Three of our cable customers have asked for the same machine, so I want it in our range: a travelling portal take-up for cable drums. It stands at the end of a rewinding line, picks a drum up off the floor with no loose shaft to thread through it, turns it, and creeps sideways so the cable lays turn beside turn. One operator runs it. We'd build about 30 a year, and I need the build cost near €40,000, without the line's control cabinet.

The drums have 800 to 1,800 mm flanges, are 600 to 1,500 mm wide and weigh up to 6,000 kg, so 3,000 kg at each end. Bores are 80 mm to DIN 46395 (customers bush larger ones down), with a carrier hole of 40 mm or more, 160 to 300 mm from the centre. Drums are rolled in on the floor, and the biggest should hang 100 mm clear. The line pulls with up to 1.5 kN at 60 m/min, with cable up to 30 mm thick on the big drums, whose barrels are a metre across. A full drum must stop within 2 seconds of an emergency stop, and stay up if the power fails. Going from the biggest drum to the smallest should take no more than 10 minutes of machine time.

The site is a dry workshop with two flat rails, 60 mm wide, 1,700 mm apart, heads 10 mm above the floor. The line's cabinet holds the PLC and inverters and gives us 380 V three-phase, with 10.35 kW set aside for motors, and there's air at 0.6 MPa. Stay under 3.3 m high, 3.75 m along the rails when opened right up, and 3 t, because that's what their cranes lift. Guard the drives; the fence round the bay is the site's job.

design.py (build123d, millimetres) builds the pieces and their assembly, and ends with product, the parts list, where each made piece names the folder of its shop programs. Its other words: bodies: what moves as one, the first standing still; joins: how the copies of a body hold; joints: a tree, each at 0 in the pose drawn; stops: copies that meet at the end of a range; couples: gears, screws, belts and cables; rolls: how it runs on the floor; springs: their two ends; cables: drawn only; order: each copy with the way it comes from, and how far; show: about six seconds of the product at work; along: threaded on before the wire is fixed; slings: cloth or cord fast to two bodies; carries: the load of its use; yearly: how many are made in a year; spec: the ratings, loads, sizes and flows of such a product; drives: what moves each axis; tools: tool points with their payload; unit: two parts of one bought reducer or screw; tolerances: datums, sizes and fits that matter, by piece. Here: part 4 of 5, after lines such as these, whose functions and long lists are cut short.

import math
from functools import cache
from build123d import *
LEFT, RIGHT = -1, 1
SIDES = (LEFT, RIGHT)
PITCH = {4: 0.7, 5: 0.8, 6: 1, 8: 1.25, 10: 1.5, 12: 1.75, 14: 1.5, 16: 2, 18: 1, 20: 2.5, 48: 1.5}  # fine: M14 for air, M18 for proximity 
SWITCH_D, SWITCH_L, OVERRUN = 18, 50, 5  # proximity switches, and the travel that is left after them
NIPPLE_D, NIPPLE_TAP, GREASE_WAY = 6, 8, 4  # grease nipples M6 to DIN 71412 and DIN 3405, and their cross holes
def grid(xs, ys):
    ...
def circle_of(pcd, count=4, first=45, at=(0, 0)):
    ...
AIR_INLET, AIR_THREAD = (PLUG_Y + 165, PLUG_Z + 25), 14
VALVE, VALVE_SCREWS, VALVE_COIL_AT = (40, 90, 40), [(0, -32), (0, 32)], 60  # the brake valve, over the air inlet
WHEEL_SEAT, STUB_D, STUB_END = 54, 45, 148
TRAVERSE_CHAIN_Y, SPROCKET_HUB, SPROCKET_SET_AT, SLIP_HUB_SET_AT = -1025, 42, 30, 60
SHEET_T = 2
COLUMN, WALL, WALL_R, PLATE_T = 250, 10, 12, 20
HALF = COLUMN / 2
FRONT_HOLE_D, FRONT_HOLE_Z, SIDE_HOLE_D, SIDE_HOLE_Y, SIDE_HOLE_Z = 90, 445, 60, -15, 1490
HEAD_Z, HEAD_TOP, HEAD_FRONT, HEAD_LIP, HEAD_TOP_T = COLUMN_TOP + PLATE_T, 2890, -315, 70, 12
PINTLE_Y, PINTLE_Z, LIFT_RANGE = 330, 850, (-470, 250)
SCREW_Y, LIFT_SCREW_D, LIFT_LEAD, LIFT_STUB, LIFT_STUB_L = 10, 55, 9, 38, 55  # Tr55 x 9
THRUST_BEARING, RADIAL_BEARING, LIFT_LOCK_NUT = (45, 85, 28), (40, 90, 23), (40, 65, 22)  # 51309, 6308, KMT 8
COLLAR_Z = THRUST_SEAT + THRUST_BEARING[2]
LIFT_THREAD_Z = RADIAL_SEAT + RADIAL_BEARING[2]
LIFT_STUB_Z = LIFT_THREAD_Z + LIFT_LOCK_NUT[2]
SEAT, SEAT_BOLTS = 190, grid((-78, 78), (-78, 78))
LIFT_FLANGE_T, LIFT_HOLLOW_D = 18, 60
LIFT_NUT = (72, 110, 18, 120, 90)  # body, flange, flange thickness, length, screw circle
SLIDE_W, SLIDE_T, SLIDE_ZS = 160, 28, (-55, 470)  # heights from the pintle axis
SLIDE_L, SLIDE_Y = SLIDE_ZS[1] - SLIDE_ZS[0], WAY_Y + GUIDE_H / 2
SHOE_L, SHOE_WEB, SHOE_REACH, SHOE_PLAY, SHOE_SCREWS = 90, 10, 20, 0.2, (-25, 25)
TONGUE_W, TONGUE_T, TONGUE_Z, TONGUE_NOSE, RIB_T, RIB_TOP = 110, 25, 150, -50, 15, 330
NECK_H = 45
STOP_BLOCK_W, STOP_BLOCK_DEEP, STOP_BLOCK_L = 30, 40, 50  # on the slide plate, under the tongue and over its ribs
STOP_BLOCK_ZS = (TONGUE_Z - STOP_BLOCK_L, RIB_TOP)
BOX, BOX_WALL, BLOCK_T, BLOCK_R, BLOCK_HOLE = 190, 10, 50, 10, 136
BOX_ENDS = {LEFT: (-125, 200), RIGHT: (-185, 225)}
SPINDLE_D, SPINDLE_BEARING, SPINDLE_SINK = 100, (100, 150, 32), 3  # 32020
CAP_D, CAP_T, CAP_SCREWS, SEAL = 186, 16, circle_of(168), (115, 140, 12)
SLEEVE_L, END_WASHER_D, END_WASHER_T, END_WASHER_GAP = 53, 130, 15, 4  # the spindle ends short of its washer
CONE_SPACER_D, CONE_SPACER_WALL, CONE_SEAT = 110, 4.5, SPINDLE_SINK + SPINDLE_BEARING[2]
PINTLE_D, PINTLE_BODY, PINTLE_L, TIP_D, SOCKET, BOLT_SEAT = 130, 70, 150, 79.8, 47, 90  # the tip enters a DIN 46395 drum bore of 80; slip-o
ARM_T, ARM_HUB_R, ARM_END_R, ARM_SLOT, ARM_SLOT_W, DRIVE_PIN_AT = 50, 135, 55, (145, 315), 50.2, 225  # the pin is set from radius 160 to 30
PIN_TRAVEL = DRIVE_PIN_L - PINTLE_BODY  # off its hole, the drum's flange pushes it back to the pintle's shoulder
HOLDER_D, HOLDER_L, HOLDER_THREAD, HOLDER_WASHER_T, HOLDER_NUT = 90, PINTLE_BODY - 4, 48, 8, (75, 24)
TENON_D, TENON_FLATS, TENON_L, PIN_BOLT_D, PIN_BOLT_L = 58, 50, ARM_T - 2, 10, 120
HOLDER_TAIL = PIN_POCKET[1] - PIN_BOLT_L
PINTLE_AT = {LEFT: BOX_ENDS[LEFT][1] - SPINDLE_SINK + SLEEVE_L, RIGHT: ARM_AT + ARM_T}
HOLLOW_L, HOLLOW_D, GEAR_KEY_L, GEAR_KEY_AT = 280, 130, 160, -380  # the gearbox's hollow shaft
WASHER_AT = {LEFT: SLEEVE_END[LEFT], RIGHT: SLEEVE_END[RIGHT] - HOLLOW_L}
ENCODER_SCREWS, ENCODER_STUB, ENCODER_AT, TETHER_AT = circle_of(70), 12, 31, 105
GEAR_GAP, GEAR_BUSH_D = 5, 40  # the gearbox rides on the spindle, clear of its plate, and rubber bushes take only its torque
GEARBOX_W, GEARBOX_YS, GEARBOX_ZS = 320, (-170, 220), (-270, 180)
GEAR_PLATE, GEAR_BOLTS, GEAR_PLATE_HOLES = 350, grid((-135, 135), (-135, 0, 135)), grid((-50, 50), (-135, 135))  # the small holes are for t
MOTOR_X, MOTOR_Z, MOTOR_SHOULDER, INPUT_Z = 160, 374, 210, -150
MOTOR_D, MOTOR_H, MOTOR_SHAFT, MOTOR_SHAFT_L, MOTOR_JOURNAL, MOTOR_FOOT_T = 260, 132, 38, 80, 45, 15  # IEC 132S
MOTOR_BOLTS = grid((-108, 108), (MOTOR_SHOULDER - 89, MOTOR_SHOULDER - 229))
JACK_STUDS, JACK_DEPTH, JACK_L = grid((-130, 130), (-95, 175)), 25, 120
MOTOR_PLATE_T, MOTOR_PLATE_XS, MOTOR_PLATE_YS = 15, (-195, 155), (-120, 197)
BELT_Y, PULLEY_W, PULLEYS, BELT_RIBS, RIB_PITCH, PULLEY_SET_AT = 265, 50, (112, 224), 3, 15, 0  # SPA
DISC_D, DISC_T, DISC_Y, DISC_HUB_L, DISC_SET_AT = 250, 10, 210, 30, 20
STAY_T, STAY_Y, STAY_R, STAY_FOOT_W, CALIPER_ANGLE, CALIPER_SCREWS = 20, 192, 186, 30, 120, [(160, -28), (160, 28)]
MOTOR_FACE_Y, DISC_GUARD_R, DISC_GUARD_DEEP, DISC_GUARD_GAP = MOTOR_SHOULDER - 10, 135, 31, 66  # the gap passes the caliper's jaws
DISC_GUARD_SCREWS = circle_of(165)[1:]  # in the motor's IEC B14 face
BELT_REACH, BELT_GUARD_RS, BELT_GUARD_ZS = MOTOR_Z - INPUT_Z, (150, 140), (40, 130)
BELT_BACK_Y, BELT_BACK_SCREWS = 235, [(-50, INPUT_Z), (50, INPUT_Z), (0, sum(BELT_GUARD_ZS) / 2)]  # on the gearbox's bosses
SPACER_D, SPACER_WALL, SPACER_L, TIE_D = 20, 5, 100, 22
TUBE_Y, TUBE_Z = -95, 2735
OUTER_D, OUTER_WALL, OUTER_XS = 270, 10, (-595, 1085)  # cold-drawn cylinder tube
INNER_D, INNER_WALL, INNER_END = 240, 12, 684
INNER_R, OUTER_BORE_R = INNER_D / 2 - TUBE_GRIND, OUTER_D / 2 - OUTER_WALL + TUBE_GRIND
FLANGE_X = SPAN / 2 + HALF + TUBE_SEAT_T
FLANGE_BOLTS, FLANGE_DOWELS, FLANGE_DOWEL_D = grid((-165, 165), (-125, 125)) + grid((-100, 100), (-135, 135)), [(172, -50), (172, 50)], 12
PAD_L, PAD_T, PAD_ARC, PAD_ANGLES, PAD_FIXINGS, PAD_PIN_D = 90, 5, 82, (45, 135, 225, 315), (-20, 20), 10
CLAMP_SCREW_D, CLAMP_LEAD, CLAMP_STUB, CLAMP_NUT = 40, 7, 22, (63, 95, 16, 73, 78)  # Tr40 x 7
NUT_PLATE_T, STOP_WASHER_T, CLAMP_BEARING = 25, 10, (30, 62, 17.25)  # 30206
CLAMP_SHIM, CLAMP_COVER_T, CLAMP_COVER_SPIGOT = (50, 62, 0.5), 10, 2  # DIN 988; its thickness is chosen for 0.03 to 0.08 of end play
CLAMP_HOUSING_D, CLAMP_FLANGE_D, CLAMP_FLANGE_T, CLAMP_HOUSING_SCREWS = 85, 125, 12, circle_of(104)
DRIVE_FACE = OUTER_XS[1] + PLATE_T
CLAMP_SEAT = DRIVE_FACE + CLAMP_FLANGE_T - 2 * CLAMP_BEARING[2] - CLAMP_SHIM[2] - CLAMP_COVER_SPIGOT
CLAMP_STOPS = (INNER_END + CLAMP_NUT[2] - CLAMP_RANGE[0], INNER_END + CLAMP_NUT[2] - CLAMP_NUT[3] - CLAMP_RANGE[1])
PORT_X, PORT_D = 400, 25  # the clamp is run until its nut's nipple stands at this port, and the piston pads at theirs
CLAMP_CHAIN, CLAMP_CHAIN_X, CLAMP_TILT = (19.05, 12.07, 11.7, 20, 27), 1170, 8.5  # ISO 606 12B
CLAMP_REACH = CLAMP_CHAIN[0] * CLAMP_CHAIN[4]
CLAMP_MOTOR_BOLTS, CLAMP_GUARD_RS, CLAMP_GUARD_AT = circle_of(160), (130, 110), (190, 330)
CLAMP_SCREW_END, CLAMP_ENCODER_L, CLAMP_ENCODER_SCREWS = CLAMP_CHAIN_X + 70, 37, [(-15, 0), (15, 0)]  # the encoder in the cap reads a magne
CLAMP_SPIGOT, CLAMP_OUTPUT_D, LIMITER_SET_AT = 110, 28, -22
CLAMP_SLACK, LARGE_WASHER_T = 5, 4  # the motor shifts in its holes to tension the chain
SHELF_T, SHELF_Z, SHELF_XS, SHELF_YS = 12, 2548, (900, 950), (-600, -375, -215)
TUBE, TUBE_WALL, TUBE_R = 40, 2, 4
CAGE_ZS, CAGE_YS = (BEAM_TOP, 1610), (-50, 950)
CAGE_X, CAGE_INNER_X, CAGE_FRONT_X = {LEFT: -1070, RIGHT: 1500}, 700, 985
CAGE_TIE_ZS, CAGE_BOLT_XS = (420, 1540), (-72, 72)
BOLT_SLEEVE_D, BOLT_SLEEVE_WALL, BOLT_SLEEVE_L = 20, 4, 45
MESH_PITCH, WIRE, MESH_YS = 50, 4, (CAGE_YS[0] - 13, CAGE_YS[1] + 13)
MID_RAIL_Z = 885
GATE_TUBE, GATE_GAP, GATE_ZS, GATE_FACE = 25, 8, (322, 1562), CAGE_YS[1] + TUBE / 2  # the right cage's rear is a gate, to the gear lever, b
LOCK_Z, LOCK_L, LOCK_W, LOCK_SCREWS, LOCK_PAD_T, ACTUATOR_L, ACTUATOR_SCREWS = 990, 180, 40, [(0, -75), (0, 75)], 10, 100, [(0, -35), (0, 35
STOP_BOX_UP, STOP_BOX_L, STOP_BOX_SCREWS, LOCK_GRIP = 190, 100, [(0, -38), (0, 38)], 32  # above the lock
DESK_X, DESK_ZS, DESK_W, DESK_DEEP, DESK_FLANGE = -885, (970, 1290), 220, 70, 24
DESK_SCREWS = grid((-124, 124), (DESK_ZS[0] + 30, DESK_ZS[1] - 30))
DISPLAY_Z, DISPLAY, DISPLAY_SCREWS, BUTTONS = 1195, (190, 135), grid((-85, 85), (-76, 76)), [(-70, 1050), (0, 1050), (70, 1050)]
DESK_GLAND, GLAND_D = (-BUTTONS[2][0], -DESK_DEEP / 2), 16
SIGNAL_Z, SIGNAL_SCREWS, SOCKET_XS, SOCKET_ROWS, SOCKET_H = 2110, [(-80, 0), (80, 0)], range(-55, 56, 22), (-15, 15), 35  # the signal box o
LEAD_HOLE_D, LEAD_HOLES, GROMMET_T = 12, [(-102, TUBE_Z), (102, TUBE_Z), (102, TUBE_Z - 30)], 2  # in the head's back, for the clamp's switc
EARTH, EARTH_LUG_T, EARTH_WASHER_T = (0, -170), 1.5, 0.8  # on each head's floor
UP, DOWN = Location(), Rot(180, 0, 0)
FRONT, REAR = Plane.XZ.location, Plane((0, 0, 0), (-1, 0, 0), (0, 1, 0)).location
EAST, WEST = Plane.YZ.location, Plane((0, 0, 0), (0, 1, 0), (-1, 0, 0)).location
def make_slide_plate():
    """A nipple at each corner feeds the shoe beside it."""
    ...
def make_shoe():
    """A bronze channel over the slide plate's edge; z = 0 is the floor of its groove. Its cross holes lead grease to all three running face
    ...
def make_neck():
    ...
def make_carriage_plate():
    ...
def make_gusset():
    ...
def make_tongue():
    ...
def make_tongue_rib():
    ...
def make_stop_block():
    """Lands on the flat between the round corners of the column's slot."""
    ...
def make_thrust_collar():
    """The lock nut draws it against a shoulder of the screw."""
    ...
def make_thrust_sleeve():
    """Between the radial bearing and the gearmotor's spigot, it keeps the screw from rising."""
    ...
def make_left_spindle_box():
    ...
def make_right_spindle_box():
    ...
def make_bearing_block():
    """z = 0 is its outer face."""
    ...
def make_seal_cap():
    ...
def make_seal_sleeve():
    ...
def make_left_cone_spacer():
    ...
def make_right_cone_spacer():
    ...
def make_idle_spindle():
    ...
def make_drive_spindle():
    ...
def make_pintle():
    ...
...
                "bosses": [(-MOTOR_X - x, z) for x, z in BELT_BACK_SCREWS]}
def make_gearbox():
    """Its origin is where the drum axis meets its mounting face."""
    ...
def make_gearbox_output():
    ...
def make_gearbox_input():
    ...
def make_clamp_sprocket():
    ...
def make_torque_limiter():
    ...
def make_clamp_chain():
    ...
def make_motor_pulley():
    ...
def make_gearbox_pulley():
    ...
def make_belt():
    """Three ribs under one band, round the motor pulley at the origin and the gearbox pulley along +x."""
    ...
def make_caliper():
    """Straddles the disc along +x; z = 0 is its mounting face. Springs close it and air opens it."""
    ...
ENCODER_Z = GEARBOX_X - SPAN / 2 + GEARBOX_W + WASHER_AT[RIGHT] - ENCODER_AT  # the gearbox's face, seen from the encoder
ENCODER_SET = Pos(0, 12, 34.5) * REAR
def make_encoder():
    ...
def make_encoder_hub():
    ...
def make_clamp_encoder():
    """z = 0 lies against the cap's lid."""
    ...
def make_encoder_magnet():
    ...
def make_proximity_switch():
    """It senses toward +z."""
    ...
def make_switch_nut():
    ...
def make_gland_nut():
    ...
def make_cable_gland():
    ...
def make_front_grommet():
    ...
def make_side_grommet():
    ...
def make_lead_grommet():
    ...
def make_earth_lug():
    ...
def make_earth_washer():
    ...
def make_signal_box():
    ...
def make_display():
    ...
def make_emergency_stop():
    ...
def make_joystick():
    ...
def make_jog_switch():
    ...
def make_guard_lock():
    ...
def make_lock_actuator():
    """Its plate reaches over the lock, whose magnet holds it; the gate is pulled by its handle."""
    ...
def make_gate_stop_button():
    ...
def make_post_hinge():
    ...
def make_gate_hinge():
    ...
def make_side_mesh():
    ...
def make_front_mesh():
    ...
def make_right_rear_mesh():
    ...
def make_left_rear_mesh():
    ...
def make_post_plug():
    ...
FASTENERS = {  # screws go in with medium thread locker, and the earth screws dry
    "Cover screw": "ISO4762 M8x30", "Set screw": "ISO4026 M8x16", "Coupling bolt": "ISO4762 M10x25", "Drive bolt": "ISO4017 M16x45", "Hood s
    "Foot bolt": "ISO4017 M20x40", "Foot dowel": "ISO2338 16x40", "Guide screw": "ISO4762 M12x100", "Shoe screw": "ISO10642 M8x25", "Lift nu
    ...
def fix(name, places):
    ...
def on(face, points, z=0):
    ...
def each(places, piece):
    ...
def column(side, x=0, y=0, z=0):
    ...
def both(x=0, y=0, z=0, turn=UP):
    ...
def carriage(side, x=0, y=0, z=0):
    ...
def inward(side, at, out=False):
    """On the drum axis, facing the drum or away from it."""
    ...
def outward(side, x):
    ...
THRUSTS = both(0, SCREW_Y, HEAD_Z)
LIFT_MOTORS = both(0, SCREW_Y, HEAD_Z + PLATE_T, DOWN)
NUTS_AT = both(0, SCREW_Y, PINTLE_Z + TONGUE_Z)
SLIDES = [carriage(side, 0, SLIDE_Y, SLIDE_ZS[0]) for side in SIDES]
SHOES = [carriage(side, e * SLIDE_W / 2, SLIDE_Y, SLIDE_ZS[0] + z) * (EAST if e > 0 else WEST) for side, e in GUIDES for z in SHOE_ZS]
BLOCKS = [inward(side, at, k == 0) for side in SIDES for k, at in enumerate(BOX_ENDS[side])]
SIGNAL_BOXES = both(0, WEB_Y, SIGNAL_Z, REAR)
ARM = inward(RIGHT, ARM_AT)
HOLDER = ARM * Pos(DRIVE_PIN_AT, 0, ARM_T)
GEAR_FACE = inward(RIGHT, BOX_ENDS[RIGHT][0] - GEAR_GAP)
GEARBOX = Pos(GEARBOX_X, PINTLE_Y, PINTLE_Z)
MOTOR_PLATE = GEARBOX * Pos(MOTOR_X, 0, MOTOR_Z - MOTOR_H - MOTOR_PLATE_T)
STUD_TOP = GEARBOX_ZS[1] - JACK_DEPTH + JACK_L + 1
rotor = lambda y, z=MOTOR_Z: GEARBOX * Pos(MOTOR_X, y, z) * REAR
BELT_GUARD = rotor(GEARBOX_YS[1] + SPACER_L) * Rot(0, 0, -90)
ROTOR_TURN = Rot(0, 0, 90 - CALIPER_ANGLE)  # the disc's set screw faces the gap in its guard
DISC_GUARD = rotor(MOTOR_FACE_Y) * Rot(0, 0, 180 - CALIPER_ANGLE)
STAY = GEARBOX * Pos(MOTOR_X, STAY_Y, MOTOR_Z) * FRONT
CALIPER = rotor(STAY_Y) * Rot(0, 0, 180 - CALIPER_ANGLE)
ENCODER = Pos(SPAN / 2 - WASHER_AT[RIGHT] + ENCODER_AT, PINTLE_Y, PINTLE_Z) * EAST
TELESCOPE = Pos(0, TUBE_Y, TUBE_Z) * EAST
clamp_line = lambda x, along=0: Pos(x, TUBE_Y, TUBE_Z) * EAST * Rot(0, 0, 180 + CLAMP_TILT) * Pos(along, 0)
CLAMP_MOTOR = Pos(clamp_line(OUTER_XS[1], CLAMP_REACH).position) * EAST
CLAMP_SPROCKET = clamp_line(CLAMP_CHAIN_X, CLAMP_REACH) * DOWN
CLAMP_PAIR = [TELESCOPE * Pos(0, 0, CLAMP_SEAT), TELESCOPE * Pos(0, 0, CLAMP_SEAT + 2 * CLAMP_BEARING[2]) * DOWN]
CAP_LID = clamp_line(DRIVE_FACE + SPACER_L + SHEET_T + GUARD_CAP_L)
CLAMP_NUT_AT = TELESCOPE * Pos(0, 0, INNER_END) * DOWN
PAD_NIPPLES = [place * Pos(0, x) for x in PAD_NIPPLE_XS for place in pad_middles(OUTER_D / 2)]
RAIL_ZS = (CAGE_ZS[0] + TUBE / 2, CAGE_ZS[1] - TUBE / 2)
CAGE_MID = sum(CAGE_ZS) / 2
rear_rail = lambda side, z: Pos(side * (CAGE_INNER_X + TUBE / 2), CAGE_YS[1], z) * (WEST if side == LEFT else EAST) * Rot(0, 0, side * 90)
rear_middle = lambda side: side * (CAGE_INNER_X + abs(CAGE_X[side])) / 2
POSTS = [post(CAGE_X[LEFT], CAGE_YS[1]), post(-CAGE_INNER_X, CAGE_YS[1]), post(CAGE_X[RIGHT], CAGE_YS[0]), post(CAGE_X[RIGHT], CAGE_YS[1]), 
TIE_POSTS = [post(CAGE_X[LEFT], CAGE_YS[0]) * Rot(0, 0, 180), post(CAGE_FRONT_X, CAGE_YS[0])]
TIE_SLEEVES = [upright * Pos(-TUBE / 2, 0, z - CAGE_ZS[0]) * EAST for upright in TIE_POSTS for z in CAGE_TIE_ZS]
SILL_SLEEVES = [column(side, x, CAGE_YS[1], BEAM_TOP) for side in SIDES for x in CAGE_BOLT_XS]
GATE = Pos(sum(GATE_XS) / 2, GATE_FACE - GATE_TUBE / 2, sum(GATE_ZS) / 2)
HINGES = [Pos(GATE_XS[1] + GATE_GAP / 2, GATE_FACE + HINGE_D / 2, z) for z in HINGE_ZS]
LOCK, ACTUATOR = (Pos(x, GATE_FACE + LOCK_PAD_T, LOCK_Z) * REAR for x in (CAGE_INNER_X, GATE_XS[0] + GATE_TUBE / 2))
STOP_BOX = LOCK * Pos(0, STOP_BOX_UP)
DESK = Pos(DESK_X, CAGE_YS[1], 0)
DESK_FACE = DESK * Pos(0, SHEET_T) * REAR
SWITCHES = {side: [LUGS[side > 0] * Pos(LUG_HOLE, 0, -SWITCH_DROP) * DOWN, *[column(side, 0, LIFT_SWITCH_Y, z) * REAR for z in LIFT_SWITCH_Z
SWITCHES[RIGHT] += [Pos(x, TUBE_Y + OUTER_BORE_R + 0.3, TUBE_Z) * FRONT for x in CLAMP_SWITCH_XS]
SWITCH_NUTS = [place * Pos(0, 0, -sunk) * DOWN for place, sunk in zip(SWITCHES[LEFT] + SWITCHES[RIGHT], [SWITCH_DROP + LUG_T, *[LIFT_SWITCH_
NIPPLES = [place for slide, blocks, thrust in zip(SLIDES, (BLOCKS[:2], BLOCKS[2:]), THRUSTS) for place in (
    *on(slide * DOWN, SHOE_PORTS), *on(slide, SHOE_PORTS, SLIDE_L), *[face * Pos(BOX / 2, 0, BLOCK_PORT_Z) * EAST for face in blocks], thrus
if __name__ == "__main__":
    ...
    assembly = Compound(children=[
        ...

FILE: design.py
        *each(both(0, SCREW_Y, HEAD_Z + COLLAR_Z), make_thrust_collar()),  # Thrust collar
        *each(both(0, SCREW_Y, HEAD_Z + LIFT_THREAD_Z), make_lift_lock_nut()),  # Lift lock nut
        *each(both(0, SCREW_Y, HEAD_Z + LIFT_THREAD_Z), make_thrust_sleeve()),  # Thrust sleeve
        *each(LIFT_MOTORS, make_lift_gearmotor()),  # Lift gearmotor
        *each(LIFT_MOTORS, make_lift_output()),  # Lift output
        *fix("Seat bolt", [place for top in THRUSTS for place in on(top, SEAT_BOLTS, PLATE_T + LIFT_FLANGE_T)]),  # Seat bolt
        *each(SIGNAL_BOXES, make_signal_box()),  # Signal box
        *fix("Signal box screw", [place for box in SIGNAL_BOXES for place in on(box, SIGNAL_SCREWS, 6)]),  # Signal box screw
        *each(both(*EARTH, HEAD_Z, Rot(0, 0, 90)), make_earth_lug()),  # Earth lug
        *each(both(*EARTH, HEAD_Z + EARTH_LUG_T), make_earth_washer()),  # Earth washer
        *fix("Earth screw", both(*EARTH, HEAD_Z + EARTH_LUG_T + EARTH_WASHER_T)),  # Earth screw
        column(LEFT, 0, -HALF, FRONT_HOLE_Z) * FRONT * make_front_grommet(),  # Front grommet-1
        column(RIGHT, HALF, SIDE_HOLE_Y, SIDE_HOLE_Z) * EAST * make_side_grommet(),  # Side grommet-1
        *each([column(RIGHT, x, HALF, z) * REAR for x, z in LEAD_HOLES], make_lead_grommet()),  # Lead grommet
        *each(SWITCHES[LEFT] + SWITCHES[RIGHT], make_proximity_switch()),  # Proximity switch
        *each(SWITCH_NUTS, make_switch_nut()),  # Switch nut
        *each(SLIDES, make_slide_plate()),  # Slide plate
        *each(SHOES, make_shoe()),  # Shoe
        *fix("Shoe screw", [place for shoe in SHOES for place in on(shoe, grid((0,), SHOE_SCREWS), SHOE_WEB - 0.5)]),  # Shoe screw
        *each([carriage(side, 0, SLIDE_Y + (SLIDE_T + NECK_H) / 2, SLIDE_ZS[0]) for side in SIDES], make_neck()),  # Neck

        *each([carriage(side, 0, PINTLE_Y - BOX / 2) * FRONT for side in SIDES], make_carriage_plate()),  # Carriage plate
        *each([carriage(side, x, PINTLE_Y - BOX / 2, BOX / 2) * EAST for side in SIDES for x in (-HALF, HALF - PLATE_T)], make_gusset()),  # Gusset
        *each([carriage(side, z=TONGUE_Z) for side in SIDES], make_tongue()),  # Tongue
        *each([carriage(side, x, 0, TONGUE_Z + TONGUE_T) * EAST for side in SIDES for x in (-TONGUE_W / 2, TONGUE_W / 2 - RIB_T)], make_tongue_rib()),  # Tongue rib
        *each([carriage(side, 0, SLIDE_Y - (SLIDE_T + STOP_BLOCK_DEEP) / 2, z) for side in SIDES for z in STOP_BLOCK_ZS], make_stop_block()),  # Stop block
        *each(NUTS_AT, make_lift_nut()),  # Lift nut
        *each([nut * Pos(0, 0, -LIFT_NUT[2]) for nut in NUTS_AT], make_safety_nut()),  # Safety nut
        *fix("Lift nut screw", [place for nut in NUTS_AT for place in on(nut * DOWN, circle_of(LIFT_NUT[4]), LIFT_NUT[2])]),  # Lift nut screw
        *each([nut * LIFT_NUT_PORT for nut in NUTS_AT], make_long_nipple()),  # Long nipple
        *each([*NIPPLES, CLAMP_NUT_AT * CLAMP_NUT_PORT], make_grease_nipple()),  # Grease nipple
        inward(LEFT, BOX_ENDS[LEFT][0] + BLOCK_T) * make_left_spindle_box(),  # Left spindle box-1
        inward(RIGHT, BOX_ENDS[RIGHT][0] + BLOCK_T) * make_right_spindle_box(),  # Right spindle box-1
        *each(BLOCKS, make_bearing_block()),  # Bearing block
        *each([place * Pos(0, 0, -CONE_SEAT) for place in BLOCKS], make_spindle_cone()),  # Spindle cone
        *each([place * Pos(0, 0, -CONE_SEAT) for place in BLOCKS], make_spindle_cup()),  # Spindle cup
        inward(LEFT, BOX_ENDS[LEFT][0] + CONE_SEAT) * make_left_cone_spacer(),  # Left cone spacer-1
        inward(RIGHT, BOX_ENDS[RIGHT][0] + CONE_SEAT) * make_right_cone_spacer(),  # Right cone spacer-1
        *each(BLOCKS, make_seal_cap()),  # Seal cap
        *each([place * Pos(0, 0, 1 - SPINDLE_SINK) for place in BLOCKS], make_lip_seal()),  # Lip seal
        *each([place * Pos(0, 0, -SPINDLE_SINK) for place in BLOCKS], make_seal_sleeve()),  # Seal sleeve
        *fix("Cap screw", [place for face in BLOCKS for place in on(face, CAP_SCREWS, CAP_T)]),  # Cap screw
        inward(LEFT, 0) * make_idle_spindle(),  # Idle spindle-1
        inward(RIGHT, 0) * make_drive_spindle(),  # Drive spindle-1
        *each([inward(side, PINTLE_AT[side]) for side in SIDES], make_pintle()),  # Pintle
        *fix("Pintle bolt", [inward(side, PINTLE_AT[side] + BOLT_SEAT) for side in SIDES]),  # Pintle bolt
        inward(LEFT, WASHER_AT[LEFT], True) * make_end_washer(),  # End washer-1
        *fix("End bolt", [inward(LEFT, WASHER_AT[LEFT] - END_WASHER_T, True)]),  # End bolt
        ARM * make_drive_plate(),  # Drive plate-1
        *each([ARM * Pos(0, 0, ARM_T / 2) * Rot(0, 0, turn) for turn in (0, 180)], make_plate_key()),  # Plate key
        HOLDER * make_pin_holder(),  # Pin holder-1
        HOLDER * make_drive_pin(),  # Drive pin-1
        HOLDER * Pos(0, 0, -PIN_TRAVEL) * make_pin_spring(),  # Pin spring-1
        HOLDER * Pos(0, 0, -ARM_T) * DOWN * make_drive_pin_washer(),  # Drive pin washer-1
        HOLDER * Pos(0, 0, -ARM_T - HOLDER_WASHER_T) * DOWN * make_holder_nut(),  # Holder nut-1
        HOLDER * Pos(0, 0, HOLDER_TAIL) * DOWN * make_drive_pin_bolt(),  # Drive pin bolt-1
        inward(RIGHT, BOX_ENDS[RIGHT][0]) * make_gearbox_plate(),  # Gearbox plate-1
        inward(RIGHT, GEAR_KEY_AT) * make_gear_key(),  # Gear key-1
        GEARBOX * make_gearbox(),  # Gearbox-1
        inward(RIGHT, WASHER_AT[RIGHT]) * make_gearbox_output(),  # Gearbox output-1
        rotor(GEARBOX_YS[1], INPUT_Z) * make_gearbox_input(),  # Gearbox input-1
        *each(on(GEAR_FACE, GEAR_BOLTS), make_gear_bush()),  # Gear bush
        *fix("Gearbox bolt", on(GEAR_FACE, GEAR_BOLTS, PLATE_T + 2 * GEAR_GAP)),  # Gearbox bolt
        inward(RIGHT, WASHER_AT[RIGHT], True) * make_encoder_washer(),  # Encoder washer-1
        *fix("Encoder washer screw", on(inward(RIGHT, WASHER_AT[RIGHT], True), ENCODER_SCREWS, END_WASHER_T)),  # Encoder washer screw
        ENCODER * make_encoder(),  # Encoder-1
        ENCODER * make_encoder_hub(),  # Encoder hub-1
        *fix("Encoder set screw", [ENCODER * ENCODER_SET]),  # Encoder set screw
        *fix("Tether screw", [ENCODER * Pos(0, TETHER_AT, ENCODER_Z + 1.5)]),  # Tether screw
        *fix("Jack stud", on(GEARBOX * Pos(MOTOR_X, 0), JACK_STUDS, STUD_TOP)),  # Jack stud
        *fix("Jack nut", [place for z in (-NUTS[16][1], MOTOR_PLATE_T) for place in on(MOTOR_PLATE, JACK_STUDS, z)]),  # Jack nut
        MOTOR_PLATE * make_motor_plate(),  # Motor plate-1
        STAY * make_caliper_stay(),  # Caliper stay-1
        rotor(MOTOR_SHOULDER) * make_drum_motor(),  # Drum motor-1
        rotor(MOTOR_SHOULDER) * ROTOR_TURN * make_drum_rotor(),  # Drum rotor-1
        *fix("Motor bolt", on(MOTOR_PLATE, MOTOR_BOLTS, MOTOR_PLATE_T + MOTOR_FOOT_T)),  # Motor bolt
        DISC_GUARD * make_disc_guard_face(),  # Disc guard face-1
        DISC_GUARD * Pos(0, 0, SHEET_T) * make_disc_guard_band(),  # Disc guard band-1
        *fix("Disc guard screw", on(rotor(MOTOR_FACE_Y), DISC_GUARD_SCREWS, SHEET_T)),  # Disc guard screw
        rotor(DISC_Y) * ROTOR_TURN * make_brake_disc(),  # Brake disc-1
        CALIPER * make_caliper(),  # Caliper-1
        *fix("Caliper screw", on(CALIPER * DOWN, CALIPER_SCREWS, STAY_T)),  # Caliper screw
        rotor(BELT_Y) * ROTOR_TURN * make_motor_pulley(),  # Motor pulley-1
        rotor(BELT_Y, INPUT_Z) * make_gearbox_pulley(),  # Gearbox pulley-1
        rotor(BELT_Y) * Rot(0, 0, -90) * make_belt(),  # Belt-1
        BELT_GUARD * DOWN * make_belt_guard_band(),  # Belt guard band-1
        BELT_GUARD * make_belt_guard_face(),  # Belt guard face-1
        rotor(BELT_BACK_Y) * Rot(0, 0, -90) * make_belt_guard_back(),  # Belt guard back-1
        *fix("Guard back screw", on(rotor(BELT_BACK_Y, 0), BELT_BACK_SCREWS, SHEET_T)),  # Guard back screw
        *each([rotor(GEARBOX_YS[1], z) for z in BELT_GUARD_ZS] + [clamp_line(DRIVE_FACE, at) for at in CLAMP_GUARD_AT], make_guard_spacer()),  # Guard spacer
        *fix("Guard screw", [rotor(GEARBOX_YS[1] + SPACER_L + SHEET_T, z) for z in BELT_GUARD_ZS] + [clamp_line(DRIVE_FACE + SPACER_L + SHEET_T, at) for at in CLAMP_GUARD_AT]),  # Guard screw
        TELESCOPE * make_inner_tube(),  # Inner tube-1
        TELESCOPE * make_outer_tube(),  # Outer tube-1
        outward(LEFT, FLANGE_X) * make_inner_flange(),  # Inner flange-1
        outward(RIGHT, FLANGE_X) * make_outer_flange(),  # Outer flange-1
        *fix("Flange bolt", [place for side in SIDES for place in on(outward(side, FLANGE_X), FLANGE_BOLTS, PLATE_T)]),  # Flange bolt
        *fix("Flange dowel", [place for side in SIDES for place in on(outward(side, FLANGE_X), FLANGE_DOWELS, -PLATE_T)]),  # Flange dowel
        Pos(0, TUBE_Y, TUBE_Z + INNER_R) * make_tube_key(),  # Tube key-1
        TELESCOPE * Pos(0, 0, INNER_END - NUT_PLATE_T) * make_nut_plate(),  # Nut plate-1
        *each([TELESCOPE * Pos(0, 0, INNER_END - PAD_L) * Rot(0, 0, a) for a in PAD_ANGLES], make_piston_pad()),  # Piston pad
        *fix("Pad screw", [TELESCOPE * Pos(0, 0, INNER_END - PAD_L / 2) * place for place in pad_fixings(INNER_R + PAD_T - 0.5)]),  # Pad screw
        *each([TELESCOPE * Pos(0, 0, OUTER_XS[0]) * Rot(0, 0, a) for a in PAD_ANGLES], make_mouth_pad()),  # Mouth pad
        *each([TELESCOPE * Pos(0, 0, OUTER_XS[0] + PAD_L / 2) * place for place in pad_fixings(OUTER_BORE_R - PAD_T + 1)], make_pad_pin()),  # Pad pin
        *each([TELESCOPE * place for place in PAD_NIPPLES], make_flush_nipple()),  # Flush nipple
        TELESCOPE * Pos(OUTER_D / 2, 0, PORT_X) * EAST * make_port_plug(),  # Port plug-1
        CLAMP_NUT_AT * make_clamp_nut(),  # Clamp nut-1
        *fix("Clamp nut screw", on(TELESCOPE, circle_of(CLAMP_NUT[4]), INNER_END + CLAMP_NUT[2])),  # Clamp nut screw
        clamp_line(0) * make_clamp_screw(),  # Clamp screw-1
        TELESCOPE * Pos(0, 0, CLAMP_STOPS[1]) * DOWN * make_stop_washer(),  # Stop washer-1
        *fix("Stop bolt", [TELESCOPE * Pos(0, 0, CLAMP_STOPS[1] - STOP_WASHER_T) * DOWN]),  # Stop bolt
        TELESCOPE * Pos(0, 0, OUTER_XS[1]) * make_clamp_plate(),  # Clamp plate-1
        Pos(0, 0, SHELF_Z) * make_motor_shelf(),  # Motor shelf-1
        TELESCOPE * Pos(0, 0, DRIVE_FACE) * make_clamp_housing(),  # Clamp housing-1
        *each(CLAMP_PAIR, make_clamp_cone()),  # Clamp cone
        *each(CLAMP_PAIR, make_clamp_cup()),  # Clamp cup
        TELESCOPE * Pos(0, 0, CLAMP_SEAT + 2 * CLAMP_BEARING[2]) * make_clamp_lock_nut(),  # Clamp lock nut-1
        TELESCOPE * Pos(0, 0, CLAMP_SEAT + 2 * CLAMP_BEARING[2]) * make_clamp_shim(),  # Clamp shim-1
        TELESCOPE * Pos(0, 0, DRIVE_FACE + CLAMP_FLANGE_T) * make_clamp_cover(),  # Clamp cover-1
        *fix("Clamp cover screw", on(TELESCOPE, CLAMP_HOUSING_SCREWS, DRIVE_FACE + CLAMP_FLANGE_T + CLAMP_COVER_T)),  # Clamp cover screw
        CLAMP_MOTOR * make_clamp_gearmotor(),  # Clamp gearmotor-1
        clamp_line(OUTER_XS[1], CLAMP_REACH) * make_clamp_output(),  # Clamp output-1
        *each(on(CLAMP_MOTOR, CLAMP_MOTOR_BOLTS, PLATE_T), make_large_washer()),  # Large washer
        *fix("Clamp motor bolt", on(CLAMP_MOTOR, CLAMP_MOTOR_BOLTS, PLATE_T + LARGE_WASHER_T)),  # Clamp motor bolt
        clamp_line(CLAMP_CHAIN_X) * make_torque_limiter(),  # Torque limiter-1
        CLAMP_SPROCKET * make_clamp_sprocket(),  # Clamp sprocket-1
        clamp_line(CLAMP_CHAIN_X) * make_clamp_chain(),  # Clamp chain-1
        clamp_line(DRIVE_FACE) * make_clamp_guard_band(),  # Clamp guard band-1
        clamp_line(DRIVE_FACE + SPACER_L) * make_clamp_guard_face(),  # Clamp guard face-1
        clamp_line(DRIVE_FACE + SPACER_L + SHEET_T) * make_guard_cap_ring(),  # Guard cap ring-1
        CAP_LID * make_guard_cap_lid(),  # Guard cap lid-1
        clamp_line(CLAMP_SCREW_END) * make_encoder_magnet(),  # Encoder magnet-1
        CAP_LID * make_clamp_encoder(),  # Clamp encoder-1
        *fix("Clamp encoder screw", on(CAP_LID, CLAMP_ENCODER_SCREWS, SHEET_T)),  # Clamp encoder screw
        *each(POSTS, make_post()),  # Post
        *each(TIE_POSTS, make_tie_post()),  # Tie post
        *each([place * Pos(0, 0, POST_L) for place in (TIE_POSTS[0], *POSTS, TIE_POSTS[1])], make_post_plug()),  # Post plug
        *each([Pos(CAGE_X[side], CAGE_YS[0] + TUBE / 2, z) * REAR for side in SIDES for z in RAIL_ZS], make_side_rail()),  # Side rail
        *each([Pos(CAGE_FRONT_X + TUBE / 2, CAGE_YS[0], z) * EAST for z in RAIL_ZS], make_front_rail()),  # Front rail
        rear_rail(LEFT, RAIL_ZS[0]) * make_left_sill(),  # Left sill-1
        rear_rail(RIGHT, RAIL_ZS[0]) * make_right_sill(),  # Right sill-1
        *each([rear_rail(LEFT, z) for z in (MID_RAIL_Z, RAIL_ZS[1])], make_left_rear_rail()),  # Left rear rail
        rear_rail(RIGHT, RAIL_ZS[1]) * make_right_rear_rail(),  # Right rear rail-1
        *each([Pos(CAGE_X[side], sum(CAGE_YS) / 2, CAGE_MID) * EAST for side in SIDES], make_side_mesh()),  # Side mesh
        Pos((CAGE_FRONT_X + CAGE_X[RIGHT]) / 2, MESH_YS[0], CAGE_MID) * FRONT * make_front_mesh(),  # Front mesh-1
        GATE * FRONT * make_right_rear_mesh(),  # Right rear mesh-1
        *each([GATE * Rot(0, 0, turn) * Pos((GATE_W - GATE_TUBE) / 2, 0) for turn in (180, 0)], make_gate_stile()),  # Gate stile
        *each([GATE * Rot(0, turn, 0) * Pos((GATE_H - GATE_TUBE) / 2, 0) for turn in (90, -90)], make_gate_rail()),  # Gate rail
        *each(HINGES, make_post_hinge()),  # Post hinge
        *each(HINGES, make_gate_hinge()),  # Gate hinge
        LOCK * Pos(0, 0, -LOCK_PAD_T) * make_lock_pad(),  # Lock pad-1
        ACTUATOR * Pos(0, 0, -LOCK_PAD_T) * make_handle_pad(),  # Handle pad-1
        LOCK * make_guard_lock(),  # Guard lock-1
        STOP_BOX * make_gate_stop_button(),  # Gate stop button-1
        ACTUATOR * make_lock_actuator(),  # Lock actuator-1
        *fix("Lock screw", on(LOCK, LOCK_SCREWS, LOCK_GRIP) + on(STOP_BOX, STOP_BOX_SCREWS, LOCK_GRIP) + on(ACTUATOR, ACTUATOR_SCREWS, LOCK_GRIP)),  # Lock screw
        Pos(rear_middle(LEFT), MESH_YS[1], CAGE_ZS[0] + TUBE + LOW_MESH_H / 2) * FRONT * make_left_rear_mesh(),  # Left rear mesh-1
        *each([column(LEFT, -HALF, CAGE_YS[0], z) * WEST for z in CAGE_TIE_ZS], make_long_tie()),  # Long tie
        *each([column(RIGHT, HALF, CAGE_YS[0], z) * EAST for z in CAGE_TIE_ZS], make_short_tie()),  # Short tie
        *each(TIE_SLEEVES + SILL_SLEEVES, make_bolt_sleeve()),  # Bolt sleeve
        *fix("Long tie bolt", [sleeve * Pos(0, 0, BOLT_SLEEVE_L) for sleeve in TIE_SLEEVES[:2]]),  # Long tie bolt
        *fix("Short tie bolt", [sleeve * Pos(0, 0, BOLT_SLEEVE_L) for sleeve in TIE_SLEEVES[2:]]),  # Short tie bolt
        *fix("Sill bolt", [sleeve * Pos(0, 0, BOLT_SLEEVE_L) for sleeve in SILL_SLEEVES]),  # Sill bolt
        DESK * REAR * make_desk_panel(),  # Desk panel-1
        DESK * Pos(0, 0, DESK_ZS[0]) * make_desk_box(),  # Desk box-1
        DESK * Pos(0, 0, DESK_ZS[1]) * make_desk_top(),  # Desk top-1
        DESK * Pos(0, 0, DESK_ZS[0] - SHEET_T) * make_desk_bottom(),  # Desk bottom-1
        DESK * Pos(*DESK_GLAND, DESK_ZS[0] - SHEET_T) * DOWN * make_cable_gland(),  # Cable gland-1
        DESK * Pos(*DESK_GLAND, DESK_ZS[0]) * make_gland_nut(),  # Gland nut-1
        *fix("Desk screw", on(DESK_FACE, DESK_SCREWS)),  # Desk screw
        *fix("Desk nut", on(DESK * FRONT, DESK_SCREWS, SHEET_T)),  # Desk nut
        DESK_FACE * Pos(0, DISPLAY_Z) * make_display(),  # Display-1
        *fix("Display screw", on(DESK * Pos(0, 0, DISPLAY_Z) * FRONT, DISPLAY_SCREWS)),  # Display screw
        DESK_FACE * Pos(*BUTTONS[0]) * make_joystick(),  # Joystick-1
        DESK_FACE * Pos(*BUTTONS[1]) * make_jog_switch(),  # Jog switch-1
        DESK_FACE * Pos(*BUTTONS[2]) * make_emergency_stop(),  # Emergency stop-1
    ])


# ---------------------------------------------------------------- what each piece is
BLUE, YELLOW, BLACK, BRIGHT = "#2f5f9e paint", "#f2b01e paint", "#26282b paint", "steel"
MILD, STRONG, C45, ALLOY, BRONZE, SHEET = "mild steel S235", "structural steel S355", "steel C45", "alloy steel 42CrMo4", "phosphor bronze", "steel DC01"
MADE = [
    (MILD, BLUE, "Left beam top, Right beam top, Connector side, Beam side, Bulkhead, Diaphragm, Column pad, Drive pad, Switch lug, Line flange, Line shaft, Foot plate, Left column shell, "
                 "Right column shell, Column strip, Column back, Head floor, Motor seat, Left cheek, Right cheek, Left outer cheek, Right outer cheek, Head back, Head web, Head top, "
                 "Lifting lug, Left duct, Right duct, Tube seat, Hatch, Side hatch, Lid, Upper tray, "
                 "Lower tray, Tray bracket, Chain rest, Slide plate, Neck, Carriage plate, Gusset, Tongue, Tongue rib, Left spindle box, Right spindle box, Bearing block, "
                 "Gearbox plate, Motor plate, Caliper stay, Inner flange, Outer flange, Tube key, Nut plate, Clamp plate, Motor shelf"),
    (STRONG, BLUE, "Inner tube, Outer tube"),
    (C45, BLUE, "Way strip, Guide strip, Keeper"),
    (SHEET, YELLOW, "Beam apron, Hand hole cover, Hood band, Hood front, Hood back, Belt guard band, Belt guard face, Belt guard back, Disc guard band, Disc guard face, Clamp guard band, Clamp guard face, "
                    "Guard cap lid, Desk panel, Desk box, Desk top, Desk bottom"),
    (MILD, YELLOW, "Guard cap ring, Post, Tie post, Side rail, Front rail, Left sill, Right sill, Left rear rail, Right rear rail, Bolt sleeve, Gate stile, Gate rail, Lock pad, Handle pad"),
    (STRONG, YELLOW, "Drive plate"),
    (MILD, "blackened steel", "Open cover, Blind cover, Long tie, Short tie, Clamp cover"),
    (MILD, "zinc steel", "Seal cap, Guard spacer, Drive shim"),
    (STRONG, BRIGHT, "Left cone spacer, Right cone spacer"),
    (C45, "blackened steel", "Wheel, Coupling hub, Thrust housing, Thrust collar, Thrust sleeve, End washer, Encoder washer, Stop washer, Clamp housing, Seal sleeve"),
    (C45, BRIGHT, "Front drive axle, Rear drive axle, Idler axle"),
    ("cast iron", BRIGHT, "Brake disc"),
    (ALLOY, BRIGHT, "Idle spindle, Drive spindle"),
    (ALLOY, "blackened steel", "Pintle, Drive pin, Pin holder"),
    ("spring steel", BRIGHT, "Pin spring"),
    (BRONZE, "bronze", "Foot bush, Shoe, Piston pad, Mouth pad"),
    (MILD, BLUE, "Stop block")]


def thread(male, d, start, end, pitch=None):
    return {"male": male, "d": d, "pitch": pitch or PITCH[d], "from": list(start), "to": list(end)}


def taps(d, points, depth, face=UP):
    return [thread(False, d, (face * Pos(*point)).position, (face * Pos(*point, -depth)).position) for point in points]


def set_tap(bore, z, wall=16):
    return [thread(False, 8, (0, bore / 2 + wall, z), (0, bore / 2, z))]


def unit(name, finish, parts, material="steel"):
    """parts: piece: grams, or (grams, threads)."""
    return {piece: {"bought": name, "finish": finish if k == 0 else BRIGHT, "material": material, "grams": more[0] if isinstance(more, tuple) else more,
                    **({"threads": more[1]} if isinstance(more, tuple) else {})} for k, (piece, more) in enumerate(parts.items())}


LIFT_SET, CLAMP_SET = "lead screw Tr55x9 with bronze nut and safety nut, ends machined", "lead screw Tr40x7 with bronze nut, ends machined"
CLAMP_THREAD_Z = CLAMP_SEAT + 2 * CLAMP_BEARING[2]
NIPPLE_THREAD = [thread(True, NIPPLE_D, (0, 0, 0), (0, 0, -5.5))]
PIECES = {
    **{name: {"folder": name.lower().replace(" ", "_"), "material": material, "finish": finish} for material, finish, names in MADE for name in names.split(", ")},
    **{name: {"bought": size} for name, size in FASTENERS.items()},
    **unit("parallel key DIN 6885 A 16x10x80", BRIGHT, {"Wheel key": 95}),
    **unit("parallel key DIN 6885 A 14x9x56", BRIGHT, {"Stub key": 52}),
    **unit("parallel key DIN 6885 A 10x8x50", BRIGHT, {"Coupling key": 30}),
    **unit("parallel key DIN 6885 A 28x16x160", BRIGHT, {"Gear key": 540}),
    **unit("parallel key DIN 6885 B 28x16x50", BRIGHT, {"Plate key": 175}),
    **unit("pull dowel ISO 8733 10 m6 x 16", BRIGHT, {"Pad pin": 8}),
    **unit("hardened clamping washer DIN 6340 10.5 x 28 x 4", "blackened steel", {"Large washer": 16}),
    **unit("hardened dowel pin ISO 8734 16 m6 x 60", BRIGHT, {"Guide dowel": 94}),
    **unit("hardened washer 52 x 92 x 8, 300 HV", "blackened steel", {"Drive pin washer": 285}),
    **unit("thin hexagon nut DIN 936 M48x1.5, class 05", "blackened steel", {"Holder nut": (575, [thread(False, HOLDER_THREAD, (0, 0, 0), (0, 0, HOLDER_NUT[1]))])}),
    **unit("shoulder screw ISO 7379 10 x 120", "blackened steel", {"Drive pin bolt": (88, [thread(True, 8, (0, 0, -PIN_BOLT_L), (0, 0, -PIN_BOLT_L - 13))])}),
    **unit("shim ring DIN 988 50 x 62 x 0.5", BRIGHT, {"Clamp shim": 4}),
    **unit("rubber-metal bush with steel sleeves, 17.5 x 40 x 30", "blackened steel", {"Gear bush": 120}),
    **unit("grease nipple DIN 71412 A M6", "zinc steel", {"Grease nipple": (3, NIPPLE_THREAD)}),
    **unit("grease nipple DIN 71412 A M6 on an extension 200 long", "zinc steel", {"Long nipple": (105, NIPPLE_THREAD)}),
    **unit("flush grease nipple DIN 3405 A M6", "zinc steel", {"Flush nipple": (2, NIPPLE_THREAD)}),
    **unit("rubber blanking plug for a hole of 25", "black rubber", {"Port plug": 6}, "rubber NBR"),
    **unit("sealed spherical roller bearing BS2-2210-2RS, 50 x 90 x 28", BRIGHT, {"Wheel bearing outer": 400, "Wheel bearing inner": 300}),
    **unit("ball bearing 6308-2RS", BRIGHT, {"Lift bearing outer": 380, "Lift bearing inner": 260}),
    **unit("thrust ball bearing 51309", BRIGHT, {"Thrust bearing lower": 330, "Thrust bearing upper": 330}),
    **unit("taper roller bearing 32020", BRIGHT, {"Spindle cup": 650, "Spindle cone": 1250}),
    **unit("taper roller bearing 30206", BRIGHT, {"Clamp cup": 85, "Clamp cone": 145}),
    **unit("radial lip seal 115x140x12 NBR", "black rubber", {"Lip seal": 70}, "rubber NBR"),
    **unit("lock nut KMT 8 with locking screws, M40x1.5, 210 kN", BRIGHT, {"Lift lock nut": (300, [thread(False, LIFT_LOCK_NUT[0], (0, 0, 0), (0, 0, LIFT_LOCK_NUT[2]), 1.5)])}),
    **unit("lock nut KMK 6 with locking screw, M30x1.5, 55 kN", BRIGHT, {"Clamp lock nut": (55, [thread(False, CLAMP_BEARING[0], (0, 0, 0), (0, 0, 9), 1.5)])}),
    **unit(LIFT_SET, BRIGHT, {"Lift screw": (27500, [thread(True, LIFT_LOCK_NUT[0], (0, 0, LIFT_THREAD_Z - 3), (0, 0, LIFT_STUB_Z), 1.5)])}),
    **unit(LIFT_SET, "bronze", {"Lift nut": (2600, taps(NIPPLE_D, [(0, 0)], NIPPLE_TAP, LIFT_NUT_PORT))}, BRONZE),
    **unit(LIFT_SET, "bronze", {"Safety nut": 600}, BRONZE),
    **unit(CLAMP_SET, BRIGHT, {"Clamp screw": (10500, [thread(True, CLAMP_BEARING[0], (0, 0, CLAMP_THREAD_Z - 3), (0, 0, CLAMP_THREAD_Z + 11), 1.5),
                                                       *taps(12, [(0, 0)], 26, Pos(0, 0, CLAMP_STOPS[1]) * DOWN), *taps(6, [(0, 0)], 12, Pos(0, 0, CLAMP_SCREW_END))])}),
    **unit(CLAMP_SET, "bronze", {"Clamp nut": (1700, taps(NIPPLE_D, [(0, 0)], NIPPLE_TAP, CLAMP_NUT_PORT))}, BRONZE),
    **unit("two-stage cycloidal geared motor 380 V 1.1 kW 1400 rpm, 1003:1, 500 Nm, with brake, encoder and thermal protector", BLACK, {"Traverse gearmotor": 68000, "Traverse output": 1900}),
    **unit("cycloidal geared motor 380 V 1.5 kW 1450 rpm, 43:1, hollow shaft 38, with brake, multi-turn encoder and thermal protector", BLACK, {"Lift gearmotor": 38000, "Lift output": 2400}),
    **unit("cycloidal geared motor 380 V 0.75 kW 960 rpm, 17:1, with thermal protector", BLACK, {"Clamp gearmotor": (27000, taps(10, CLAMP_MOTOR_BOLTS, 18)), "Clamp output": 650}),
    **unit("inverter motor IEC 132S B34 380 V 5.5 kW 1440 rpm, with thermal protector", BLACK, {
        "Drum motor": (60000, taps(10, DISC_GUARD_SCREWS, 16, Pos(0, 0, MOTOR_FACE_Y - MOTOR_SHOULDER))), "Drum rotor": 1700}),

    **unit("three-speed helical-bevel gearbox with hollow shaft, 15:1, 30:1, 60:1, and gear position switch", "#27436f paint", {
        "Gearbox": (112000, taps(16, GEAR_BOLTS, 25, WEST) + taps(16, GEARBOX_TAPS["top"], JACK_DEPTH, Pos(0, 0, GEARBOX_ZS[1]))
                    + taps(8, [(-x, z) for x, z in GEARBOX_TAPS["rear"]], 22, Pos(0, GEARBOX_YS[1]) * REAR) + taps(5, GEARBOX_TAPS["tether"], 14, Pos(GEARBOX_W, 0) * EAST)
                    + taps(6, GEARBOX_TAPS["bosses"], 12, Pos(0, BELT_BACK_Y) * REAR)),
        "Gearbox output": 27000, "Gearbox input": 2900}),
    **unit("sprocket 16B-1, 16 teeth, bore 45", "blackened steel", {"Traverse sprocket": (2200, set_tap(STUB_D, SPROCKET_SET_AT))}),
    **unit("multi-plate friction torque limiter 750 Nm with sprocket 16B-1, 16 teeth", "blackened steel", {"Traverse limiter": (4200, set_tap(STUB_D, SLIP_HUB_SET_AT))}),
    **unit("sprocket 12B-1, 20 teeth, bore 28", "blackened steel", {"Clamp sprocket": (1400, set_tap(CLAMP_OUTPUT_D, SPROCKET_SET_AT))}),
    **unit("friction torque limiter 35 Nm with sprocket 12B-1, 20 teeth", "blackened steel", {"Torque limiter": (3300, set_tap(CLAMP_STUB, LIMITER_SET_AT))}),
    **unit("roller chain 16B-1, 44 links", "blackened steel", {"Traverse chain": 3000}),
    **unit("roller chain 12B-1, 74 links", "blackened steel", {"Clamp chain": 1700}),
    **unit("V-belt pulley SPA 112, 3 grooves", "blackened steel", {"Motor pulley": (2600, set_tap(MOTOR_SHAFT, PULLEY_SET_AT, 24))}, "cast iron"),
    **unit("V-belt pulley SPA 224, 3 grooves", "blackened steel", {"Gearbox pulley": (8000, set_tap(MOTOR_SHAFT, PULLEY_SET_AT, 24))}, "cast iron"),
    **unit("banded V-belt 3 x SPA 1582", "black rubber", {"Belt": 700}, "rubber"),
    **unit("spring-applied pneumatic disc brake caliper, 50 Nm on a disc of 250, 0.6 MPa, with quick-exhaust valve", "zinc steel", {"Caliper": (4500, taps(10, CALIPER_SCREWS, 20, DOWN))}),
    **unit("hollow-shaft encoder 24 V, 1024 pulses, with spring tether", "aluminium", {"Encoder": 250, "Encoder hub": (25, taps(4, [(0, 0)], 6, ENCODER_SET))}, "aluminium"),
    **unit("bearingless multi-turn magnetic encoder 24 V, gap 2", "aluminium", {"Clamp encoder": (120, taps(4, CLAMP_ENCODER_SCREWS, 10))}, "aluminium"),
    **unit("encoder magnet in a hexagon screw M6", "nickel", {"Encoder magnet": (12, [thread(True, 6, (0, 0, 0), (0, 0, -10))])}, "brass"),
    **unit("ring load cell 100 kN with two bridges and amplifier, 24 V", BRIGHT, {"Load cell": 650}, "stainless steel 420"),
    **unit("3/2 solenoid valve 24 V 3 W, normally venting, with pressure switch and silencer", "aluminium", {
        "Brake valve": (520, taps(AIR_THREAD, [(0, 0)], 14, Pos(0, 0, VALVE[2])))}, "aluminium"),
    **unit("magnetic guard lock 24 V 8 W, 500 N, two safety outputs", "black plastic", {"Guard lock": 600}, "PA6"),
    **unit("actuator with handle, for the guard lock", "zinc steel", {"Lock actuator": 750}),
    **unit("emergency stop button in a slim enclosure, two channels, 24 V", "#c0281e plastic", {"Gate stop button": 180}, "PA6"),
    **unit("weld-on butt hinge 80 x 16", YELLOW, {"Post hinge": 230, "Gate hinge": 130}, MILD),
    **unit("inductive proximity switch M18x1, 24 V, range 8 mm", "nickel", {"Proximity switch": (60, [thread(True, SWITCH_D, (0, 0, 0), (0, 0, 8 - SWITCH_L))])}, "brass"),
    **unit("thin lock nut M18x1", "nickel", {"Switch nut": (8, [thread(False, SWITCH_D, (0, 0, 0), (0, 0, 4))])}, "brass"),
    **unit("cable gland M16x1.5 with cord grip", "grey plastic", {"Cable gland": (7, [thread(True, GLAND_D, (0, 0, 0), (0, 0, -9), 1.5)])}, "PA6"),
    **unit("gland lock nut M16x1.5", "grey plastic", {"Gland nut": (1, [thread(False, GLAND_D, (0, 0, 0), (0, 0, 4), 1.5)])}, "PA6"),
    **unit("rubber grommet for a hole of 90", "black rubber", {"Front grommet": 12}, "rubber NBR"),
    **unit("rubber grommet for a hole of 60", "black rubber", {"Side grommet": 8}, "rubber NBR"),
    **unit("rubber grommet for a hole of 12", "black rubber", {"Lead grommet": 1}, "rubber NBR"),
    **unit("toothed lock washer DIN 6797 A 8.4", "zinc steel", {"Earth washer": 0.6}),
    **unit("crimp ring terminal 4 mm2, M8", "tin", {"Earth lug": 4}, "copper"),
    **unit("field bus input box 24 V with safe inputs, 12 keyed M12 sockets", "black plastic", {"Signal box": 400}, "PA6"),
    **unit("keyed heavy-duty supply socket 380 V 35 A in its terminal housing, with signal contacts", "grey paint", {"Connector": 1600}, "aluminium"),
    **unit("air coupling plug M14x1.5", "brass", {"Air coupling": (35, [thread(True, AIR_THREAD, (0, 0, 0), (0, 0, -10))])}, "brass"),
    **unit("7 inch operator display 24 V", "black plastic", {"Display": (800, taps(4, DISPLAY_SCREWS, 9, DOWN))}, "ABS"),
    **unit("four-way joystick switch 22 mm, 24 V, with panel clamp", "black plastic", {"Joystick": 90}, "PA6"),
    **unit("jog selector switch 22 mm, 24 V, with panel clamp", "black plastic", {"Jog switch": 50}, "PA6"),
    **unit("emergency stop button 22 mm, two channels, 24 V, with panel clamp", "#c0281e plastic", {"Emergency stop": 70}, "PA6"),
    **unit("drag chain 25 x 75, pitch 62.5, 25 links", "black plastic", {"Drag chain": 2200}, "PA6"),
    **unit("square tube plug 40 x 40", "black plastic", {"Post plug": 10}, "LDPE"),
    **{name: {"bought": f"welded wire mesh 50 x 50 x 4, {wide:.0f} x {high:.0f}", "finish": YELLOW, "material": MILD, "grams": round(wide * high * 0.0039)} for name, wide, high in (
        ("Side mesh", SIDE_RAIL_L, MESH_H), ("Front mesh", FRONT_RAIL_L, MESH_H), ("Right rear mesh", *GATE_MESH), ("Left rear mesh", REAR_RAIL_L[LEFT], LOW_MESH_H))}}


# ---------------------------------------------------------------- order of assembly
# The lead screws are turned through their nuts, whose threads are not drawn
# "threaded": a roller chain is closed by its connecting link, and the drag chain is laid into its trays
# "wound": the endless belt is laid over its pulleys while the motor is let down on its jack studs
def numbers(name, first, last=None):
    return [f"{name}-{k}" for k in range(first, (last or first) + 1)]


def own(side, name, count=1):
    """The copies on one side, where the left ones are numbered first."""
    return numbers(name, 1, count) if side == LEFT else numbers(name, count + 1, 2 * count)


def put(copies, way=None, travel=0, **more):
    return {"put": [copies] if isinstance(copies, str) else copies, **({"from": list(way), "travel": travel} if way else {}), **more}


def group(name, steps):
    return {"group": name, "steps": steps}


def copies_in(steps):
    return [copy for step in steps for copy in (copies_in(step["steps"]) if "steps" in step else step["put"]) if copy[0] != "@"]


def facing(place, axis=(0, 0, 1)):
    return tuple(round(v, 5) for v in (place * Pos(*axis)).position - place.position)


ABOVE, BELOW, AHEAD, BEHIND, WESTWARD, EASTWARD = (0, 0, 1), (0, 0, -1), (0, -1, 0), (0, 1, 0), (-1, 0, 0), (1, 0, 0)
WORD = {LEFT: "left", RIGHT: "right"}
sided = lambda side, name: f"{WORD[side].title()} {name}-1"
cheeks = lambda side: [sided(side, "outer cheek"), sided(-side, "cheek")]
AXLE_COPIES = ["Front drive axle-1", "Rear drive axle-1", "Idler axle-1", "Idler axle-2"]
COVER_COPIES = numbers("Open cover", 1, 3) + numbers("Blind cover", 1, 5)
BEAM_SIDES = {LEFT: ["Connector side-1", "Beam side-1"], RIGHT: numbers("Beam side", 2, 3)}


def switch_steps(k, path):
    """The switch is screwed in with its lock nut on it."""
    axis = facing(SWITCH_NUTS[k - 1])
    return [group(f"switch {k}", [put(f"Proximity switch-{k}"), put(f"Switch nut-{k}", axis, 45)]), put(f"@switch {k}", path=path)]


def base_steps(side):
    steps = [put(sided(side, "beam top")), put(own(side, "Bulkhead", 4) + own(side, "Diaphragm", 2), BELOW, 20), put(BEAM_SIDES[side], BELOW, 260), put(own(side, "Switch lug"), BELOW, 60),
             put(own(side, "Column pad") + ["Drive pad-1"] * (side == LEFT), ABOVE, 20)]
    for k in ((0, 1) if side == LEFT else (2, 3)):
        end = AHEAD if k % 2 == 0 else BEHIND
        steps += [put(f"Wheel-{k + 1}", BELOW, 240), group(f"axle {k + 1}", [put(AXLE_COPIES[k]), put(f"Wheel key-{k + 1}", EASTWARD if k % 2 == 0 else WESTWARD, 15)]), put(f"@axle {k + 1}", end, 420)]
        for n, way in ((2 * k + 1, AHEAD), (2 * k + 2, BEHIND)):
            steps += [put([f"Wheel bearing inner-{n}", f"Wheel bearing outer-{n}"], way, 110), put(COVER_COPIES[n - 1], way, 90), put(numbers("Cover screw", 4 * n - 3, 4 * n), way, 35)]
    if side == LEFT:
        steps += [put(f"Stub key-{k}", path=[[x, 0, 0], [0, y, 0], [0, 0, -150]]) for k, x, y in ((1, 15, -20), (2, 15, 20), (3, -15, -20))]
        steps += [put("Coupling hub-1", BEHIND, 60), put("Coupling hub-2", AHEAD, 60), put("Traverse sprocket-1", AHEAD, 70),
                  group("line shaft", [put("Line shaft-1"), put("Line flange-1", AHEAD, 10), put("Line flange-2", BEHIND, 10)]), put("@line shaft", BELOW, 200),
                  put(numbers("Coupling bolt", 1, 4), BEHIND, 35), put(numbers("Coupling bolt", 5, 8), AHEAD, 35), put(numbers("Set screw", 1, 3), BELOW, 25)]
    return steps + switch_steps(1 if side == LEFT else 4, path=[[0, 0, 40], [0, -100, 0]])


def nipples(side):
    """Two under the slide plate, two on it, two in the bearing blocks and one in the thrust housing."""
    return own(side, "Grease nipple", len(NIPPLES) // 2)


def carriage_steps(side):
    """The weldment, then the spindle in its bearings, the shoes and the nut."""
    out, toward = (side, 0, 0), (-side, 0, 0)
    outer, inner = (1, 2) if side == LEFT else (3, 4)
    steps = [put(sided(side, "spindle box")), put(f"Bearing block-{outer}", out, 10), put(f"Bearing block-{inner}", toward, 10), *[put("Gearbox plate-1", out, 30)] * (side == RIGHT),
             put(own(side, "Carriage plate"), AHEAD, 10), put(own(side, "Gusset", 2), BEHIND, 200), put(own(side, "Neck"), AHEAD, 10), put(own(side, "Slide plate"), AHEAD, 10),
             put(own(side, "Tongue"), AHEAD, 10), put(own(side, "Tongue rib", 2), ABOVE, 200), put(own(side, "Stop block", 2), AHEAD, 200), put([f"Spindle cone-{inner}", f"Spindle cup-{inner}"], toward, 50),
             put("Idle spindle-1" if side == LEFT else "Drive spindle-1", out, 700), put(sided(side, "cone spacer"), out, 700), put([f"Spindle cone-{outer}", f"Spindle cup-{outer}"], out, 400)]
    for n, way in ((outer, out), (inner, toward)):
        steps += [group(f"cap {n}", [put(f"Seal cap-{n}"), put(f"Lip seal-{n}", [-v for v in way], 20)]), put(f"@cap {n}", way, 360), put(numbers("Cap screw", 4 * n - 3, 4 * n), way, 40), put(f"Seal sleeve-{n}", way, 360)]
    if side == LEFT:
        steps += [put("End washer-1", out, 20), put("End bolt-1", out, 60)]
    else:
        steps += [put("Plate key-1", BEHIND, 20), put("Plate key-2", AHEAD, 20), put("Drive plate-1", toward, 110),
                  group("drive pin", [put("Pin holder-1"), put("Pin spring-1", toward, 130), put("Drive pin-1", toward, 70), put("Drive pin bolt-1", out, 140)]),
                  put("@drive pin", toward, 100), put("Drive pin washer-1", out, 50), put("Holder nut-1", out, 40), put(numbers("Gear bush", 1, 6), out, 30),
                  put("Gear key-1", BEHIND, 20), put(["Gearbox-1", "Gearbox output-1", "Gearbox input-1"], out, 350), put(numbers("Gearbox bolt", 1, 6), toward, 52)]
    shoes, screws = own(side, "Shoe", 4), own(side, "Shoe screw", 8)
    return steps + [put(own(side, "Pintle"), toward, 60), put(own(side, "Pintle bolt"), toward, 160), put(shoes[:2], WESTWARD, 30), put(shoes[2:], EASTWARD, 30),
                    put(screws[:4], WESTWARD, 35), put(screws[4:], EASTWARD, 35), put(own(side, "Lift nut"), BELOW, 110), put(own(side, "Lift nut screw", 4), BELOW, 50), put(own(side, "Safety nut"), BELOW, 20),
                    put(own(side, "Long nipple"), BEHIND, 210), put(nipples(side)[:2], BELOW, 10), put(nipples(side)[2:4], ABOVE, 10), put(nipples(side)[4:6], BEHIND, 10)]
